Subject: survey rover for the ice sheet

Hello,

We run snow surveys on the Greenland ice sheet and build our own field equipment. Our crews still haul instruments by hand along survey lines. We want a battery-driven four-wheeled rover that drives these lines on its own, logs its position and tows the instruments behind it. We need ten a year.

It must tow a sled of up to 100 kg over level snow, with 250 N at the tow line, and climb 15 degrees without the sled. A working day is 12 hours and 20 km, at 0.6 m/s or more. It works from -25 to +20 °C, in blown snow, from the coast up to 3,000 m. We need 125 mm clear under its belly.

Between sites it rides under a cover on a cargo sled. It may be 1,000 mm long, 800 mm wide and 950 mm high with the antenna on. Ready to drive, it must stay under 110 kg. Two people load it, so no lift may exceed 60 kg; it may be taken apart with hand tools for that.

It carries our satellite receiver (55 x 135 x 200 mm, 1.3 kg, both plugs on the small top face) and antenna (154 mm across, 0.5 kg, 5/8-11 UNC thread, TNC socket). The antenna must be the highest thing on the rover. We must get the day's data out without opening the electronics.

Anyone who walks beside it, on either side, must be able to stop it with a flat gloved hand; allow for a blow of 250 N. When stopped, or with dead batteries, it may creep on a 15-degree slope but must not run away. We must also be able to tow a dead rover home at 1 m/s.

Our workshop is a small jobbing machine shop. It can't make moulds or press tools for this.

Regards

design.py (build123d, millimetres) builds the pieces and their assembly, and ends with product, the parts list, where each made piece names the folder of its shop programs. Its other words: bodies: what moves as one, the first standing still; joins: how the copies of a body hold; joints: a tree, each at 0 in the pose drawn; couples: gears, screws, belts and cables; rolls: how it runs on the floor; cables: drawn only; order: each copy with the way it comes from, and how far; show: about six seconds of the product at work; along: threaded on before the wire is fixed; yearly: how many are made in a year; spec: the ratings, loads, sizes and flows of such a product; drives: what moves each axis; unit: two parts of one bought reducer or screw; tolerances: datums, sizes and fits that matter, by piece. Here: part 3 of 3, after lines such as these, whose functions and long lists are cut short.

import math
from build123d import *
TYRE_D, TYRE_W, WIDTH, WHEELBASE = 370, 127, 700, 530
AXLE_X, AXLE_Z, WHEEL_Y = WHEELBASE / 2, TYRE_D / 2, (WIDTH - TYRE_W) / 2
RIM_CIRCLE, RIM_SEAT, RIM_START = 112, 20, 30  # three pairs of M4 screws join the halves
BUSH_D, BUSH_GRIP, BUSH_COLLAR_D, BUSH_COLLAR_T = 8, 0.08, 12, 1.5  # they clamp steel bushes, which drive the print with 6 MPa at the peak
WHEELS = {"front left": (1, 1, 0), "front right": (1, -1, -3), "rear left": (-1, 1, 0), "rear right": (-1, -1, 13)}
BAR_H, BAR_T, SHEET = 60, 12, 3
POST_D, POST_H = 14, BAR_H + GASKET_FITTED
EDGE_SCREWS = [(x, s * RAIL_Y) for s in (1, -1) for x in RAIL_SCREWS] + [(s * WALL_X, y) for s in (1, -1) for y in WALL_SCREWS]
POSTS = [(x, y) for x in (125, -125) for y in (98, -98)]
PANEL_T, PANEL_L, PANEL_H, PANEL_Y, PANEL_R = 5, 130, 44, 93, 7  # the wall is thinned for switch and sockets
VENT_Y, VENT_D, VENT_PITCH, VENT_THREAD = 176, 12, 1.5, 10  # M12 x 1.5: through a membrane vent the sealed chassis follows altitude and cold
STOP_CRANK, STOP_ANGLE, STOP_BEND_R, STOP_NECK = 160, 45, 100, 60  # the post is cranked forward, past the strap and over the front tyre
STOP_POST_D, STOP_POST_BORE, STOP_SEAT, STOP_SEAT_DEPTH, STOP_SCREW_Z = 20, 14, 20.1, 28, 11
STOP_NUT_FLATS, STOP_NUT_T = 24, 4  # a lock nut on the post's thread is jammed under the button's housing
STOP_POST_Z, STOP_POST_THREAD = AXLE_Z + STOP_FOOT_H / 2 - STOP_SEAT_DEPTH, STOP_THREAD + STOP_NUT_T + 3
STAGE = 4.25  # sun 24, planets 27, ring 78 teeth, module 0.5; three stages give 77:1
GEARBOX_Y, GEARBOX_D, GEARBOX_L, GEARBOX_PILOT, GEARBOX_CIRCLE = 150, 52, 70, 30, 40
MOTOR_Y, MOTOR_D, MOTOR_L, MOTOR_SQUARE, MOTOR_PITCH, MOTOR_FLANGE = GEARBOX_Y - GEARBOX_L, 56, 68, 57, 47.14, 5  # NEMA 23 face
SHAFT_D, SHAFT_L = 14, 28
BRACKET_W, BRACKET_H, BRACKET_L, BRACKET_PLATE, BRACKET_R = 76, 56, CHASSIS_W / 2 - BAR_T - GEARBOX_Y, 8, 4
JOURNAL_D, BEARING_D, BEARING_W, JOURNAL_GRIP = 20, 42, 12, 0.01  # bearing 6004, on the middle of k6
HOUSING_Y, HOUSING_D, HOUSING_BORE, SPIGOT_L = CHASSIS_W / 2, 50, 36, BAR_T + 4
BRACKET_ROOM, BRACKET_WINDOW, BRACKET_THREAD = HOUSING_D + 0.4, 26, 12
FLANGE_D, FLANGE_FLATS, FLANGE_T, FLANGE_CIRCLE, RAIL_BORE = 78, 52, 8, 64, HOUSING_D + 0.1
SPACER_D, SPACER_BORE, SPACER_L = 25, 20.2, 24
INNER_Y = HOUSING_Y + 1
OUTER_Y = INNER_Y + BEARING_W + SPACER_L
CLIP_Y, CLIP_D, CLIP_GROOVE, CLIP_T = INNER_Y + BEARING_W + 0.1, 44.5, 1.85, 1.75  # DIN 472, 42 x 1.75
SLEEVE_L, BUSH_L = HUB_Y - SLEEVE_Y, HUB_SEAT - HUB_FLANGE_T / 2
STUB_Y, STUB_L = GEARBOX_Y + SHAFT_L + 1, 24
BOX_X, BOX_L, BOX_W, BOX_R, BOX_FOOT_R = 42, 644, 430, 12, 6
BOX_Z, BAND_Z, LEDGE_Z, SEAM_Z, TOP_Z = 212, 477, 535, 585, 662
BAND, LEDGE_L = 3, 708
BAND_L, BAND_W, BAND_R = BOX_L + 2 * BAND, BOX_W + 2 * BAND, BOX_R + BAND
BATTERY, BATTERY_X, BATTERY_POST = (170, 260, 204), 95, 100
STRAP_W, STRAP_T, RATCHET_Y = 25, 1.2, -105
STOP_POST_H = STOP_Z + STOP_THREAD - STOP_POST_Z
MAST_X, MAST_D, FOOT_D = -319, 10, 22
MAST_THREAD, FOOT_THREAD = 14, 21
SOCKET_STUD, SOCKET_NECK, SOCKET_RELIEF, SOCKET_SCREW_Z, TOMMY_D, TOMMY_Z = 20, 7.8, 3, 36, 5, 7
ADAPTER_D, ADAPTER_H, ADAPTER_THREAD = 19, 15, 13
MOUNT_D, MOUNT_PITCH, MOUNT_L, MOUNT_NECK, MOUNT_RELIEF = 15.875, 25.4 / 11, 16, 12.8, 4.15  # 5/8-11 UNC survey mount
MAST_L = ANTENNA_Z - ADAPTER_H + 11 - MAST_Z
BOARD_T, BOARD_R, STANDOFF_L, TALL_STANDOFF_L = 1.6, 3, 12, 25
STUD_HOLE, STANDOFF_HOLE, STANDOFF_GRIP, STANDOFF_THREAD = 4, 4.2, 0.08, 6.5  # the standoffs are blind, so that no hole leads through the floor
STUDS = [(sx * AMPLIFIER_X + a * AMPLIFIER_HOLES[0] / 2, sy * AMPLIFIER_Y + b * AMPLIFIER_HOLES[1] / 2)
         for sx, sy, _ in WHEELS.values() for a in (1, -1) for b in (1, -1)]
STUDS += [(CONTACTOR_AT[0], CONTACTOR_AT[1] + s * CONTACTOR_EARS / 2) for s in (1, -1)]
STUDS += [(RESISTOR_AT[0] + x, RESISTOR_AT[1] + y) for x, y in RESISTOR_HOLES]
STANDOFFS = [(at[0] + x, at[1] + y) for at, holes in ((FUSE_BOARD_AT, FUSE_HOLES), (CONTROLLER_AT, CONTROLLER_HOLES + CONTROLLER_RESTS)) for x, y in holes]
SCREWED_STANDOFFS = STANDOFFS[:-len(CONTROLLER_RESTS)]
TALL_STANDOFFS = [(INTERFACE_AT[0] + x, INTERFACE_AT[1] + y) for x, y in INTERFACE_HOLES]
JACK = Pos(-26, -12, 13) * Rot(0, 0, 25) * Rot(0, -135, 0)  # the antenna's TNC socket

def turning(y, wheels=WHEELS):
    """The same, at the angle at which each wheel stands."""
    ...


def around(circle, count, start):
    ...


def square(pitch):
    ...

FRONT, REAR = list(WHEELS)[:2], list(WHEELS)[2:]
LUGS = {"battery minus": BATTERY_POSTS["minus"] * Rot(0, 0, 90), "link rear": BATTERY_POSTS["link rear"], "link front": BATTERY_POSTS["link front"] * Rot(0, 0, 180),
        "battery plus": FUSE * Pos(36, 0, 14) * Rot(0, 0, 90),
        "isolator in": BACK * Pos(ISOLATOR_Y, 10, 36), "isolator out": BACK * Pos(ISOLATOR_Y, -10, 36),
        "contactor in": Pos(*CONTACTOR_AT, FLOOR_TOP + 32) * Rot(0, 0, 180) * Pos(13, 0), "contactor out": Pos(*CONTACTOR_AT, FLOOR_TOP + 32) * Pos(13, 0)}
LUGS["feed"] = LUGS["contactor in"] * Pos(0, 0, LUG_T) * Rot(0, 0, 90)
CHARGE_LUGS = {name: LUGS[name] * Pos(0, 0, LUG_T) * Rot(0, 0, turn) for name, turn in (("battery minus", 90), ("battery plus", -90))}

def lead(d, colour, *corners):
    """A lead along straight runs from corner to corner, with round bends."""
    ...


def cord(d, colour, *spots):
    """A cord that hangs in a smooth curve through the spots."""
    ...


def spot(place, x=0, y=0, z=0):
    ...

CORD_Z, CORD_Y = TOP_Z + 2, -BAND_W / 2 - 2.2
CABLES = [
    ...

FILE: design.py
    # the yellow cord stays the mast to the strap, and its end hangs down the side
    cord(3.5, "#c9b95a", (MAST_X + 6, 6, 648), (MAST_X - 3, 8, 655), (MAST_X - 12, 0, 653), (MAST_X - 9, -10, 643), (MAST_X, -15, 647), (MAST_X + 4, -18, 658),
         (-298, -28, CORD_Z + 1), (-150, -75, CORD_Z + 1), (0, -160, CORD_Z), (BOX_X, -182, CORD_Z), (68, -204, CORD_Z + 1), (77, CORD_Y + 3, 661), (81, CORD_Y, 648), (82, CORD_Y, 630),
         (86, CORD_Y, 580), (67, CORD_Y, 513), (12, CORD_Y, 454)),
    cord(3.5, "#c9b95a", (MAST_X + 5, -6, 652), (MAST_X + 8, -6, 662), (-296, -10, CORD_Z + 3), (-150, -40, CORD_Z + 4), (-20, -100, CORD_Z), (BOX_X - 22, RATCHET_Y - 30, CORD_Z)),
    # the ring that it is tied to, and the hook that hangs from that
    cord(2.5, "#55554e", *[(MAST_X - 6 + 12 * math.cos(math.radians(a)), -20, 651 + 12 * math.sin(math.radians(a))) for a in range(0, 361, 45)]),
    cord(3, "black", (MAST_X, -20, 640), (MAST_X + 4, -20, 622), (MAST_X + 3, -20, 604), (MAST_X - 2, -20, 598), (MAST_X - 7, -20, 604), (MAST_X - 6, -20, 622), (MAST_X - 3, -20, 640)),
    # a tie on the mast, with its loose tail
    cord(2, "black", (MAST_X + 6, 2, 454), (MAST_X + 5, -5, 451), (MAST_X - 2, -7, 447), (-334, -8, 430), (-348, -8, 412), (-362, -8, 407), (-361, -8, 397), (-353, -8, 386)),
    # the black band runs from the mast along the lid seam to the strap
    lead(6, "black", (MAST_X, -8, SEAM_Z + 3), (BOX_X - LEDGE_L / 2 - 3.5, -60, SEAM_Z + 3), (BOX_X - LEDGE_L / 2 - 3.5, -BAND_W / 2 - 3.2, SEAM_Z), (BOX_X - STRAP_W / 2, -BAND_W / 2 - 3.2, SEAM_Z)),
]


# ================================================================ the product
def copies(name, count):
    return [f"{name}-{k + 1}" for k in range(count)]


def of(name, wheel, count=1):
    """The copies of a piece that belong to one wheel."""
    first = list(WHEELS).index(wheel) * count
    return copies(name, first + count)[first:]


def one(name, wheel):
    return of(name, wheel)[0]


def rims(wheel):
    """Outer and inner rim half."""
    return of("Blue rim half", wheel, 2) if wheel in FRONT else of("Red rim half", FRONT[REAR.index(wheel)], 2)


def made(folder, material, finish, **more):
    return {"folder": folder, "material": material, "finish": finish, **more}


def bought(name, finish, material, grams, **more):
    return {"bought": name, "finish": finish, "material": material, "grams": grams, **more}


def standard(name):
    return {"bought": name, "finish": "stainless steel", "material": "stainless steel 304"}


def thread(male, d, pitch, start, end):
    return {"male": male, "d": d, "pitch": pitch, "from": list(start), "to": list(end)}


def put(names, way=None, travel=60, **more):
    return {"put": [names] if isinstance(names, str) else list(names), **({"from": list(way), "travel": travel} if way else {}), **more}


def group(name, *steps):
    return {"group": name, "steps": list(steps)}


ABOVE, BELOW, AHEAD, BEHIND = (0, 0, 1), (0, 0, -1), (1, 0, 0), (-1, 0, 0)
BAR, PLATE, STAINLESS, FOAM = "aluminium 6061-T6", "aluminium 5052-H32", "stainless steel 303", "#77777c foam"
MOTOR = "brushless DC motor 57 mm, 24 V 125 W, 0.4 N m at 3000 rpm, three Hall sensors, 95 C switch in the winding"
GEARBOX = "planetary gearbox 52 mm, three stages, 77:1, 26 N m"
STOP_STATION = "latching emergency stop button in a housing with M20 conduit entry, 24 V 3 A, IP67"
TYRE = "foam-filled knobby ATV snow tyre 370 x 127, 6 inch bead, with insert of cross-linked PE, 45 kg/m3"
ISOLATOR = "battery isolator key switch RUN-OFF-TOW, 48 V 100 A, with an auxiliary contact that closes at TOW"
RESISTOR_UNIT = "aluminium-clad wirewound resistor 1 ohm 300 W, with thermal cut-out 100 C, 30 A"

GNSS, STRAP = "dual-frequency GNSS antenna 5 V, TNC, 5/8-11", "ratchet strap 25 mm x 3 m"
# body: its sun, the carrier whose planets that sun drives, and that carrier's body
GEAR_STAGES = {"second stage": ("Gearbox second stage", "Gearbox output", "wheel"), "first stage": ("Gearbox first stage", "Gearbox second stage", "second stage"),
               "rotor": ("Gearbox input sun", "Gearbox first stage", "first stage")}
WHEEL_PIECES = {"Gearbox output": 1, "Axle": 1, "Collar": 1, "Screw key, thread lock": 2, "Shaft key": 2, "Bearing inner ring": 2, "Bearing spacer": 1, "Seal sleeve": 1,
                "Hub key": 1, "Drive flange": 1, "Hub cap": 1, "Hub screw, thread lock": 1, "Bead ring": 1, "Rim spacer": 3, "Rim washer": 6, "Rim screw, thread lock": 6,
                "Hub bush": 6, "Flange bolt": 3, "Flange nut": 3, "Tyre": 1, "Tyre insert": 1}


def drive_steps(w):
    """Gearmotor and bracket go in from above, the axle in its housing from outside."""
    out, inside = (0, WHEELS[w][1], 0), (0, -WHEELS[w][1], 0)
    axle = Plane(turning(0, [w])[0])
    key_way, screw_way = tuple(axle.x_dir), tuple(axle.y_dir)
    outer, inner, keys = of("Bearing outer ring", w, 2), of("Bearing inner ring", w, 2), of("Shaft key", w, 2)
    gearbox = [one("Gearbox " + part, w) for part in ("housing", "output", "second stage", "first stage")] + of("Gearbox bearing", w, 2)
    motor = [one("Motor " + part, w) for part in ("case", "stator", "rotor")] + of("Motor bearing", w, 2) + of("Thermal switch", w)
    return [
        group(w + " motor", put(motor), put(one("Gearbox input sun", w), out, 20)),
        group(w + " gearmotor", put(gearbox), put("@" + w + " motor", inside, 30), put(of("Motor screw, thread lock", w, 4), inside, 80), put(keys[0], key_way, 20),
              put(one("Motor bracket", w), out, 40), put(of("Gearbox screw, thread lock", w, 4), out, 60)),
        group(w + " shaft", put(one("Axle", w)), put(keys[1], key_way, 20), put(one("Collar", w), inside, 40)),
        group(w + " axle", put(one("Bearing housing", w)), put([outer[0], inner[0]], out, 70), put(one("Circlip", w), out, 60), put("@" + w + " shaft", inside, 120),
              put(one("Bearing spacer", w), out, 90), put([outer[1], inner[1]], out, 70), put(one("Shaft seal", w), out, 50), put(one("Seal sleeve", w), out, 60),
              put(one("Hub key", w), key_way, 20)),
        put("@" + w + " gearmotor", ABOVE, 70), put("@" + w + " axle", out, 70), put(of("Screw key, thread lock", w, 2), screw_way, 50), put(of("Housing screw, thread lock", w, 4), out, 70)]


def wheel_steps(w):
    out, inside = (0, WHEELS[w][1], 0), (0, -WHEELS[w][1], 0)
    bushes, washers, screws = of("Hub bush", w, 6), of("Rim washer", w, 6), of("Rim screw, thread lock", w, 6)
    return [
        group(w + " outer half", put(rims(w)[0]), put(bushes[:3], out, 60)),
        group(w + " inner half", put(rims(w)[1]), put(bushes[3:], inside, 60), put(of("Rim spacer", w, 3), out, 30), put(washers[3:], inside, 50), put(screws[3:], inside, 60)),
        group(w + " wheel", put(of("Tyre", w) + of("Tyre insert", w)), put(one("Bead ring", w), out, 110), put("@" + w + " inner half", inside, 100), put(one("Drive flange", w), out, 100),
              put("@" + w + " outer half", out, 80), put(washers[:3], out, 50), put(screws[:3] + of("Flange bolt", w, 3), out, 90), put(of("Flange nut", w, 3), inside, 60)),
        put("@" + w + " wheel", out, 90), put(one("Hub cap", w), out, 70), put(one("Hub screw, thread lock", w), out, 90)]


FLOOR_SCREWS, LUG_NAMES = copies("Floor screw, thread lock", len(EDGE_SCREWS) + len(POSTS) + 1), copies("Ring lug", len(LUGS))
CLINCHED = copies("Floor stud", len(STUDS)) + copies("Standoff", len(STANDOFFS)) + copies("Tall standoff", len(TALL_STANDOFFS))
BOARD_SCREWS = copies("Board screw, thread lock", len(SCREWED_STANDOFFS + TALL_STANDOFFS))
JACK_WAY = tuple(Plane(JACK).z_dir)

product = {
    "name": "Polar survey rover, four-wheel skid steer",
    "yearly": 10,
    "pieces": {
        "Floor": made("floor", PLATE, "aluminium"),
        "Right rail": made("right_rail", BAR, "aluminium"),
        "Left rail": made("left_rail", BAR, "aluminium"),
        "Stop foot": made("stop_foot", BAR, "aluminium"),
        "Stop post": made("stop_post", BAR, "aluminium", threads=[thread(True, STOP_POST_D, 1.5, (STOP_CRANK, 0, STOP_POST_H), (STOP_CRANK, 0, STOP_POST_H - STOP_POST_THREAD))]),
        "Front wall": made("front_wall", BAR, "aluminium"),
        "Rear wall": made("rear_wall", BAR, "aluminium"),
        "Chassis lid": made("chassis_lid", PLATE, "aluminium"),
        "Lid gasket": made("lid_gasket", "foam", "black rubber"),  # closed-cell EPDM
        "Lid post": made("lid_post", BAR, "aluminium"),
        "Mast foot": made("mast_foot", BAR, "aluminium", threads=[thread(False, 10, 1.5, (0, 0, POST_H), (0, 0, POST_H - FOOT_THREAD))]),
        "Motor bracket": made("motor_bracket", BAR, "aluminium"),
        "Bearing housing": made("bearing_housing", BAR, "aluminium"),
        "Axle": made("axle", STAINLESS, "stainless steel"),
        "Collar": made("collar", STAINLESS, "stainless steel"),
        "Bearing spacer": made("bearing_spacer", STAINLESS, "stainless steel"),
        "Seal sleeve": made("seal_sleeve", STAINLESS, "stainless steel"),
        "Drive flange": made("drive_flange", BAR, "aluminium"),
        "Hub cap": made("hub_cap", STAINLESS, "stainless steel"),
        "Blue rim half": made("rim_half", "PETG", "#3565c0 plastic"),  # PETG stands for the polyethylene filament
        "Red rim half": made("rim_half", "PETG", "#ee2a22 plastic"),
        "Bead ring": made("bead_ring", "PETG", "black plastic"),
        "Hub bush": made("hub_bush", STAINLESS, "stainless steel"),
        "Box floor": made("box_floor", "foam", FOAM),
        "Box side": made("box_side", "foam", FOAM),
        "Box end": made("box_end", "foam", FOAM),
        "Box rim": made("box_rim", "foam", FOAM),
        "Box lid": made("box_lid", "foam", FOAM),
        "Battery chock": made("battery_chock", "foam", FOAM),
        "Battery hold-down": made("hold_down", "foam", FOAM),
        "Box peg": made("box_peg", BAR, "aluminium"),
        "Mast socket": made("mast_socket", STAINLESS, "stainless steel", threads=[thread(True, 10, 1.5, (0, 0, -SOCKET_STUD), (0, 0, -SOCKET_RELIEF))]),
        "Mast": made("mast", "stainless steel 304", "stainless steel", threads=[thread(True, 10, 1.5, (0, 0, MAST_L), (0, 0, MAST_L - MAST_THREAD))]),
        "Antenna adapter": made("antenna_adapter", BAR, "#b02428 anodised aluminium",
                                threads=[thread(False, 10, 1.5, (0, 0, -ADAPTER_H), (0, 0, ADAPTER_THREAD - ADAPTER_H)), thread(True, MOUNT_D, MOUNT_PITCH, (0, 0, MOUNT_L), (0, 0, MOUNT_RELIEF))]),
        # each board has a lamp for the bench; in the field the controller reports both rails
        "Fuse board": made("fuse_board", "FR4", "green"),
        "Interface board": made("interface_board", "FR4", "green"),

        "Tyre": bought(TYRE, "black rubber", "rubber NR", 2300),
        "Tyre insert": bought(TYRE, "#3a3a3c foam", "foam", 320),
        "Motor case": bought(MOTOR, "black paint", "aluminium", 220),
        "Motor stator": bought(MOTOR, "copper", "steel", 380),
        "Motor rotor": bought(MOTOR, "steel", "steel", 190),
        "Motor bearing": bought(MOTOR, "steel", "steel", 12),
        "Thermal switch": bought(MOTOR, "tin", "steel", 2),
        "Gearbox housing": bought(GEARBOX, "blackened steel", "steel", 690,
                                  threads=[thread(False, 5, 0.8, spot(p), spot(p, z=-10)) for p in around(GEARBOX_CIRCLE, 4, 45)]
                                  + [thread(False, 4, 0.7, spot(p, z=-GEARBOX_L), spot(p, z=10 - GEARBOX_L)) for p in square(MOTOR_PITCH)]),
        "Gearbox output": bought(GEARBOX, "steel", "steel", 145),
        "Gearbox second stage": bought(GEARBOX, "steel", "steel", 70),
        "Gearbox first stage": bought(GEARBOX, "steel", "steel", 58),
        "Gearbox input sun": bought(GEARBOX, "steel", "steel", 6),
        "Gearbox bearing": bought(GEARBOX, "steel", "steel", 17),
        "Bearing outer ring": {"bought": "BEARING 6004"},
        "Bearing inner ring": {"bought": "BEARING 6004"},
        "Circlip": bought("DIN 472 internal circlip 42 x 1.75", "stainless steel", "stainless spring steel 301", 5, flexible=True),
        "Shaft seal": bought("radial shaft seal 25 x 42 x 7", "black rubber", "rubber NBR", 8),
        "Shaft key": bought("DIN 6885 A parallel key 5 x 5 x 22", "steel", "stainless steel 316", 4),
        "Hub key": bought("DIN 6885 A parallel key 6 x 6 x 25", "steel", "stainless steel 316", 7),

        "Battery": bought("sealed lead gel battery 12 V 70 Ah", "#3a3d42 plastic", "ABS", 22000,
                          threads=[thread(False, 6, 1, (0, y, BATTERY[2] + 6), (0, y, BATTERY[2] - 8)) for y in (BATTERY_POST, -BATTERY_POST)]),
        "Main fuse": bought("battery terminal fuse 40 A 58 V with holder", "copper", "copper", 55, threads=[thread(True, 6, 1, (36, 0, 25), (36, 0, 14))]),
        "Ring lug": bought("crimp ring lug 6 to 10 mm2, M6", "tin", "copper", 3),
        "Charge lug": bought("DIN 46237 insulated crimp ring lug 1.5 to 2.5 mm2, M6", "tin", "copper", 1.2),
        "Charge plug": bought("keyed two-pole charging plug 24 V 10 A, with cap", "black plastic", "PA6", 12),
        "Charge fuse": bought("in-line blade fuse holder with 10 A fuse", "black plastic", "PVC", 10),
        "Camera plug": bought("two-pole camera flash plug with cap", "black plastic", "PA6", 15),
        "Lead wrap": bought("spiral cable wrap 12 mm", "#d2321e plastic", "HDPE", 5),
        "Battery plug": bought("MS3108E20-23S keyed two-pole angled plug 46 A", "#4b5320 paint", "aluminium", 95, threads=[thread(False, 31.75, 25.4 / 18, (0, 0, -9), (0, 0, -22))]),
        "Battery socket": bought("MS3102E20-23P sealed two-pole socket 46 A", "#4b5320 paint", "aluminium", 45, threads=[thread(True, 31.75, 25.4 / 18, (0, 0, -22), (0, 0, -6))]),
        "Receiver plug": bought("keyed four-pole angled plug, IP67", "black plastic", "PA6", 20, threads=[thread(False, 18, 1, (0, 0, -6), (0, 0, -16))]),
        "Receiver socket": bought("keyed four-pole panel socket 22 mm, IP67", "black plastic", "PA6", 14,
                                  threads=[thread(True, 22, 1.5, (0, 0, 16), (0, 0, 0)), thread(True, 18, 1, (0, 0, -16), (0, 0, -3))]),
        "Isolator": bought(ISOLATOR, "black plastic", "PA6-GF30", 90,
                           threads=[thread(True, 22, 1.5, (0, 0, -10), (0, 0, PANEL_T))] + [thread(True, 6, 1, (0, y, 47), (0, y, 36)) for y in (10, -10)]),
        "Brake release contact": bought(ISOLATOR, "grey plastic", "PA6-GF30", 8),
        "Isolator key": bought("key of the battery isolator", "red plastic", "PA6", 8),
        "Stop button": bought(STOP_STATION, "red plastic", "PA6", 40),
        "Stop housing": bought(STOP_STATION, "yellow plastic", "PA6-GF30", 60, threads=[thread(False, STOP_POST_D, 1.5, (0, 0, 0), (0, 0, 18))]),
        "Stop lock nut": bought("conduit lock nut M20 x 1.5", "stainless steel", "stainless steel 304", 6, threads=[thread(False, STOP_POST_D, 1.5, (0, 0, 0), (0, 0, STOP_NUT_T))]),
        "USB socket": bought("USB panel socket 22 mm with cap, IP67", "black plastic", "PA6", 22, threads=[thread(True, 22, 1.5, (0, 0, 16), (0, 0, 0))]),
        "Panel nut": bought("panel nut M22 x 1.5", "black plastic", "PA6-GF30", 2, threads=[thread(False, 22, 1.5, (0, 0, 0), (0, 0, 4))]),
        "Serial socket": bought("MS3112E10-6S sealed serial socket", "#4b5320 paint", "aluminium", 14),
        "Breather vent": bought("screw-in ePTFE membrane vent M12 x 1.5, IP67, 4 l/min at 7 kPa, -40 C", "black plastic", "PA6", 2,
                                threads=[thread(True, VENT_D, VENT_PITCH, (0, 0, VENT_THREAD), (0, 0, 0))]),
        "Contactor": bought("contactor 75 A, coil 24 V 4 W", "black plastic", "PBT-GF30", 110, threads=[thread(True, 6, 1, (x, 0, 43), (x, 0, 32)) for x in (13, -13)]),
        "Brake resistor": bought(RESISTOR_UNIT, "#b89a3c anodised aluminium", "aluminium", 680),
        "Brake thermal cut-out": bought(RESISTOR_UNIT, "black plastic", "bakelite", 8),
        "Servo amplifier": bought("brushless PWM servo amplifier 20-80 V, 7.5 A continuous, 15 A peak", "#2a2c30 paint", "aluminium", 280),
        "Power plug": bought("keyed three-pole terminal plug 15 A", "green plastic", "PA6", 6),
        "Signal plug": bought("keyed six-pole signal plug", "white plastic", "PA6", 2),
        "Controller": bought("Arduino Mega 2560 microcontroller board 5 V", "#127a8a plastic", "FR4", 37),
        "USB plug": bought("USB B plug", "black plastic", "PVC", 8),
        "Card module": bought("micro SD card module 5 V in a 22 mm panel housing with cap, IP67", "black plastic", "PA6", 20, threads=[thread(True, 22, 1.5, (0, 0, 16), (0, 0, 0))]),
        "Receiver": bought("dual-frequency GNSS receiver 9-28 V 4 W", "#d8b424 paint", "aluminium", 1300),
        "Data plug": bought("keyed push-pull plug, five poles", "chrome", "brass", 18),
        "Coax plug": bought("TNC plug", "nickel", "brass", 14),
        "Antenna base": bought(GNSS, "#b9bcc0 paint", "aluminium", 290, threads=[thread(False, MOUNT_D, MOUNT_PITCH, (0, 0, 0), (0, 0, 19))]),
        "Antenna element": bought(GNSS, "copper", "FR4", 130),
        "Antenna dome": bought(GNSS, "#c9cbcf plastic", "ASA", 46),
        "Antenna bumper": bought(GNSS, "#3c4034 rubber", "rubber EPDM", 8),
        "Strap": bought(STRAP, "#f07a22 fabric", "fabric", 55),
        "Strap tail": bought(STRAP, "#f07a22 fabric", "fabric", 35),
        "Ratchet": bought(STRAP, "blackened steel", "steel", 190),
        "Tow eye, thread lock": bought("DIN 580 eye bolt M8", "stainless steel", "stainless steel 304", 55, threads=[thread(True, 8, 1.25, (0, 0, 13), (0, 0, 0))]),

        "Corner screw, thread lock": standard("ISO4762 M5x25"),
        "Floor screw, thread lock": standard("ISO7380 M4x12"),
        "Lid screw, thread lock": standard("ISO7380 M4x12"),
        "Motor screw, thread lock": standard("ISO4762 M4x12"),
        "Gearbox screw, thread lock": standard("ISO4762 M5x16"),
        "Housing screw, thread lock": standard("ISO4762 M6x30"),
        "Screw key, thread lock": standard("ISO4026 M6x8"),
        "Hub screw, thread lock": standard("ISO4762 M8x20"),
        "Rim screw, thread lock": standard("ISO4762 M4x16"),
        "Rim washer": standard("ISO7089 M4"),
        "Rim spacer": bought("round threaded spacer M4, 6 x 40", "stainless steel", STAINLESS, 5, threads=[thread(False, 4, 0.7, (0, 0, 0), (0, 0, 2 * RIM_SEAT))]),
        "Stop foot screw, thread lock": standard("ISO4762 M5x25"),
        "Stop post screw, thread lock": standard("ISO4762 M6x12"),
        "Supply screw, thread lock": standard("ISO4762 M3x8"),
        "Flange bolt": standard("ISO4762 M5x30"),
        "Flange nut": standard("ISO7040 M5"),
        "Floor stud": standard("STUD M4x12"),
        "Stud nut": standard("ISO10511 M4"),
        **{name: bought(f"blind self-clinching standoff M3 x {length}", "stainless steel", STAINLESS, grams,
                        threads=[thread(False, 3, 0.5, (0, 0, length), (0, 0, length - STANDOFF_THREAD))])
           for name, length, grams in (("Standoff", STANDOFF_L, 1), ("Tall standoff", TALL_STANDOFF_L, 2.4))},
        "Board screw, thread lock": standard("ISO4762 M3x6"),
        "Socket screw, thread lock": standard("ISO4762 M3x6"),
        "Terminal screw": standard("ISO4762 M6x12"),
        "Terminal nut": standard("ISO7040 M6"),
        "Mast washer": standard("ISO7089 M10"),
        "Mast screw, thread lock": standard("ISO4026 M6x8"),
        "Terminal washer": standard("DIN137 M6"),
        "Gasket stop": bought("spacer ring 4.3 x 7 x 2", "stainless steel", "stainless steel 304", 0.4),
    },
    "bodies": {
        "chassis": ["Floor-1"],
        **{w + " wheel": rims(w) + [c for name, count in WHEEL_PIECES.items() for c in of(name, w, count)] for w in WHEELS},
        **{f"{w} {stage}": of(gear, w) + (of("Motor rotor", w) if stage == "rotor" else []) for w in WHEELS for stage, (gear, _, _) in GEAR_STAGES.items()},
    },
    "joins": [
        *[[c, "Floor-1", "press"] for c in CLINCHED],
        *[[one("Shaft seal", w), one("Bearing housing", w), "press"] for w in WHEELS],
        *[[c, rims(w)[k // 3], "press"] for w in WHEELS for k, c in enumerate(of("Hub bush", w, 6))],
        *[[c, one("Axle", w), "press"] for w in WHEELS for c in of("Bearing inner ring", w, 2)],
        *[[one("Circlip", w), one("Bearing housing", w), "snap"] for w in WHEELS],
        *[[one("Gearbox input sun", w), one("Motor rotor", w), "glue"] for w in WHEELS],
        *[[one("Tyre", w), half, "press"] for w in WHEELS for half in rims(w)],
        # the amplifiers' and the receiver's plugs and the isolator's contact latch, the TNC plugs screw on, and the isolator's key is a bayonet
        *[[plug, one("Servo amplifier", w), "press"] for w in WHEELS for plug in of("Power plug", w, 2) + of("Signal plug", w, 2)],
        ["USB plug-1", "Controller-1", "press"], ["Isolator key-1", "Isolator-1", "press"], ["Brake release contact-1", "Isolator-1", "press"],
        ["Data plug-1", "Receiver-1", "press"], ["Coax plug-1", "Receiver-1", "press"], ["Coax plug-2", "Antenna base-1", "press"],
        *[[wall, other, "glue"] for wall in copies("Box side", 2) + copies("Box end", 2) for other in ("Box floor-1", "Box rim-1")],
        *[[side, end, "glue"] for side in copies("Box side", 2) for end in copies("Box end", 2)],
        ["Battery chock-1", "Box floor-1", "glue"], ["Battery hold-down-1", "Box lid-1", "glue"],
        ["Antenna adapter-1", "Mast-1", "glue"], ["Stop post-1", "Stop foot-1", "glue"], ["Stop post-2", "Stop foot-2", "glue"],  # all are bonded and sealed with retainer
        *[[c, "Box floor-1", "rests"] for c in ("Battery-1", "Battery-2", "Receiver-1")],
        # the ratchet pulls the strap tight round box and chassis
        *[["Strap-1", c, "tie"] for c in ("Floor-1", "Box lid-1", "Box rim-1")],
    ],
    "joints": [{"name": f"{w} {part}", "type": "hinge", "on": "chassis", "moves": f"{w} {part}", "at": [sx * AXLE_X, sy * y, AXLE_Z], "axis": [0, 1, 0]}
               for w, (sx, sy, _) in WHEELS.items()
               for part, y in (("wheel", INNER_Y + BEARING_W + SPACER_L / 2), ("second stage", GEARBOX_Y - 42), ("first stage", GEARBOX_Y - 55), ("rotor", MOTOR_Y - MOTOR_L / 2))],
    # each carrier is drawn as one piece with its planets
    "couples": [{"follows": f"{w} {stage}", "drive": f"{w} {slower}", "ratio": STAGE, "between": [one(sun, w), one(planets, w)], "unit": True}
                for w in WHEELS for stage, (sun, planets, slower) in GEAR_STAGES.items()],
    # 0.4 N m x 76.8 x 0.84 = 26 N m; 3000 rpm / 76.8 = 39 rpm; the amplifiers are set to a peak of 1.5 times that torque
    # the resistor brakes it through the motors
    "drives": [{"joint": w + " wheel", "by": [one("Motor stator", w), one("Motor rotor", w)], "rated": 26, "peak": 39, "speed": 234, "brake": False} for w in WHEELS],
    "rolls": {"along": [1, 0, 0], "wheels": [[w + " wheel", one("Tyre", w)] for w in WHEELS]},
    "cables": CABLES,
    "order": [
        put("Floor-1"), put(CLINCHED, BELOW, 30),
        group("rear wall", put("Rear wall-1"), put(["Isolator-1", "Brake release contact-1"], AHEAD, 30), put("Panel nut-1", BEHIND, 20), put("Isolator key-1", BEHIND, 20),
              put(["Battery socket-1", "Serial socket-1", "Receiver socket-1", "USB socket-1", "Card module-1", "Tow eye, thread lock-1", "Breather vent-1"], BEHIND, 50),
              put(copies("Panel nut", 4)[1:], AHEAD, 50), put(copies("Socket screw, thread lock", 4) + copies("Supply screw, thread lock", 4), BEHIND, 30)),
        group("left rail", put("Left rail-1"), put("Stop foot-1", (0, 1, 0), 20), put(copies("Stop foot screw, thread lock", 4), (0, -1, 0), 40)),
        group("right rail", put("Right rail-1"), put("Stop foot-2", (0, -1, 0), 20), put(copies("Stop foot screw, thread lock", 8)[4:], (0, 1, 0), 40)),
        put("@left rail", ABOVE, 20), put("@right rail", ABOVE, 20), put("Front wall-1", ABOVE, 70), put("@rear wall", ABOVE, 70),
        put(copies("Corner screw, thread lock", 8)[:4], (0, 1, 0), 40), put(copies("Corner screw, thread lock", 8)[4:], (0, -1, 0), 40),
        put(copies("Lid post", 4) + ["Mast foot-1"], ABOVE, 70), put(FLOOR_SCREWS, BELOW, 20),
        put(["Ring lug-5", "Ring lug-6"], AHEAD, 20), put(["Terminal nut-2", "Terminal nut-3"], AHEAD, 20),
        *[step for w in WHEELS for step in drive_steps(w)],
        put(copies("Servo amplifier", 4) + ["Contactor-1"], ABOVE, 70), put(["Brake resistor-1", "Brake thermal cut-out-1"], ABOVE, 70), put(copies("Stud nut", len(STUDS)), ABOVE, 70),
        put(["Fuse board-1", "Controller-1"], ABOVE, 70), put(BOARD_SCREWS[:len(SCREWED_STANDOFFS)], ABOVE, 70),
        put("Interface board-1", ABOVE, 60), put(BOARD_SCREWS[len(SCREWED_STANDOFFS):], ABOVE, 60),
        put(copies("Power plug", 8) + copies("Signal plug", 8) + ["Ring lug-7", "Ring lug-8"], ABOVE, 60), put("Ring lug-9", ABOVE, 40), put(["Terminal nut-4", "Terminal nut-5"], ABOVE, 40),
        put("USB plug-1", path=[[-12, 0, 0], [0, 0, 60]]),
        put(copies("Stop post", 2), ABOVE, 40), put("Stop post screw, thread lock-1", BEHIND, 20), put("Stop post screw, thread lock-2", AHEAD, 20),
        put(copies("Stop lock nut", 2), ABOVE, 30), put(copies("Stop housing", 2) + copies("Stop button", 2), ABOVE, 20),
        put("Lid gasket-1", ABOVE, 20), put(copies("Gasket stop", len(EDGE_SCREWS)), ABOVE, 20), put("Chassis lid-1", ABOVE, 30),
        put(copies("Box peg", len(POSTS)), ABOVE, 20), put(copies("Lid screw, thread lock", len(EDGE_SCREWS + POSTS)), ABOVE, 30),
        *[step for w in WHEELS for step in wheel_steps(w)],
        put("Mast washer-1", ABOVE, 20), put("Mast socket-1", ABOVE, 40), put("Mast-1", ABOVE, 50), put("Mast screw, thread lock-1", BEHIND, 20),
        group("box", put("Box floor-1"), put("Box end-1", AHEAD), put("Box end-2", BEHIND), put("Box side-1", (0, 1, 0)), put("Box side-2", (0, -1, 0)),
              put("Battery chock-1", ABOVE, 240), put("Box rim-1", ABOVE)),
        put("@box", ABOVE, 600),
        put(["Battery-1", "Battery-2", "Receiver-1"], ABOVE, 350), put(["Main fuse-1", *LUG_NAMES[:3]], ABOVE, 130), put(LUG_NAMES[3], ABOVE, 130),
        put(copies("Charge lug", len(CHARGE_LUGS)), ABOVE, 130), put(copies("Terminal washer", 4), ABOVE, 130),
        put(copies("Terminal screw", 4) + ["Terminal nut-1", "Data plug-1", "Coax plug-1"], ABOVE, 140),
        put(["Charge fuse-1", "Charge plug-1"], ABOVE, 140),
        group("box lid", put("Box lid-1"), put("Battery hold-down-1", BELOW)), put("@box lid", ABOVE, 200), put("Antenna adapter-1", ABOVE, 30),
        put(["Antenna base-1", "Antenna element-1", "Antenna dome-1", "Antenna bumper-1"], ABOVE, 30), put("Coax plug-2", JACK_WAY, 20),
        put(["Battery plug-1", "Receiver plug-1"], BEHIND, 30), put(["Lead wrap-1", "Camera plug-1"], BEHIND, 80),
        put("Strap-1", in_place="wound"), put("Ratchet-1", ABOVE), put("Strap tail-1", in_place="tied"),
    ],
    "show": [{"move": {"roll": 700}, "seconds": 1.4}, {"move": {"roll": 700}, "seconds": 0.5}, {"move": {"roll": 1400}, "seconds": 1.4}, {"move": {"roll": 0}, "seconds": 2.8}],
    # bearing seats H7 (the outer rings stand still under their load) and, with the journals drawn 0.01 over, k6; slip fits H7 on js7, drawn 0.03 under
    "tolerances": {
        "Bearing housing": {"general": "ISO 2768-mK", "datums": [[0, FLANGE_FLATS / 2 - 0.5, 0], [HOUSING_D / 2, 0, -SPIGOT_L / 2]],
                            "features": [{"at": [BEARING_D / 2, 0, BEARING_W / 2], "size": "H7", "position": 0.05, "ra": 0.8},
                                         {"at": [HOUSING_D / 2, 0, -SPIGOT_L / 2], "size": "js7"},
                                         {"at": [BEARING_D / 2 - 1.5, 0, INNER_Y - HOUSING_Y], "place": 0.05},
                                         {"at": [BEARING_D / 2 + 0.6, 0, CLIP_Y + CLIP_GROOVE - HOUSING_Y], "place": 0.05}]},
        "Axle": {"general": "ISO 2768-mK", "datums": [[0, JOURNAL_D / 2 + 1, INNER_Y - STUB_Y], [0, JOURNAL_D / 2, OUTER_Y - STUB_Y]],
                 "features": [{"at": [0, JOURNAL_D / 2, OUTER_Y - STUB_Y], "size": "js6", "ra": 0.8},
                              {"at": [0, SHAFT_D / 2, STUB_L / 2], "size": "js7", "position": 0.03},  # 0.015 off centre, within the collar's play
                              {"at": [0, JOURNAL_D / 2, WHEEL_Y - STUB_Y], "size": "js7"}]},
        "Collar": {"general": "ISO 2768-mK", "features": [{"at": [-SHAFT_D / 2, 0, 0], "size": "H7"}]},
        "Drive flange": {"general": "ISO 2768-mK", "features": [{"at": [-JOURNAL_D / 2, 0, 0], "size": "H7"}]},
        "Motor bracket": {"general": "ISO 2768-mK", "features": [{"at": [GEARBOX_PILOT / 2, 0, BRACKET_PLATE / 2], "size": "H7"},
                                                                 {"at": [BRACKET_ROOM / 2, 0, BRACKET_L - 2], "size": "H9"}]},
        **{rail: {"general": "ISO 2768-mK", "features": [{"at": [x + RAIL_BORE / 2, 0, BAR_T / 2], "size": "H10"} for x in (AXLE_X, -AXLE_X)]} for rail in ("Left rail", "Right rail")},
        "Hub bush": {"general": "ISO 2768-mK", "features": [{"at": [(BUSH_D + BUSH_GRIP) / 2, 0, -BUSH_L / 2], "size": "js8"}]},
    },
    "spec": {"size": [WHEELBASE + TYRE_D, WIDTH, 830], "grams": 85000, "volts": 24, "watts": 120, "run_hours": 12, "use": "vehicle, outdoor", "celsius": [-25, 20],
             "loads": [{"on": "Tow eye, thread lock-1", "newtons": 850, "way": [-1, 0, 0]},  # all four drives at their peak
                       *[{"on": button, "newtons": 250, "way": [0, 0, -1]} for button in copies("Stop button", 2)]]},  # a blow of the hand
}
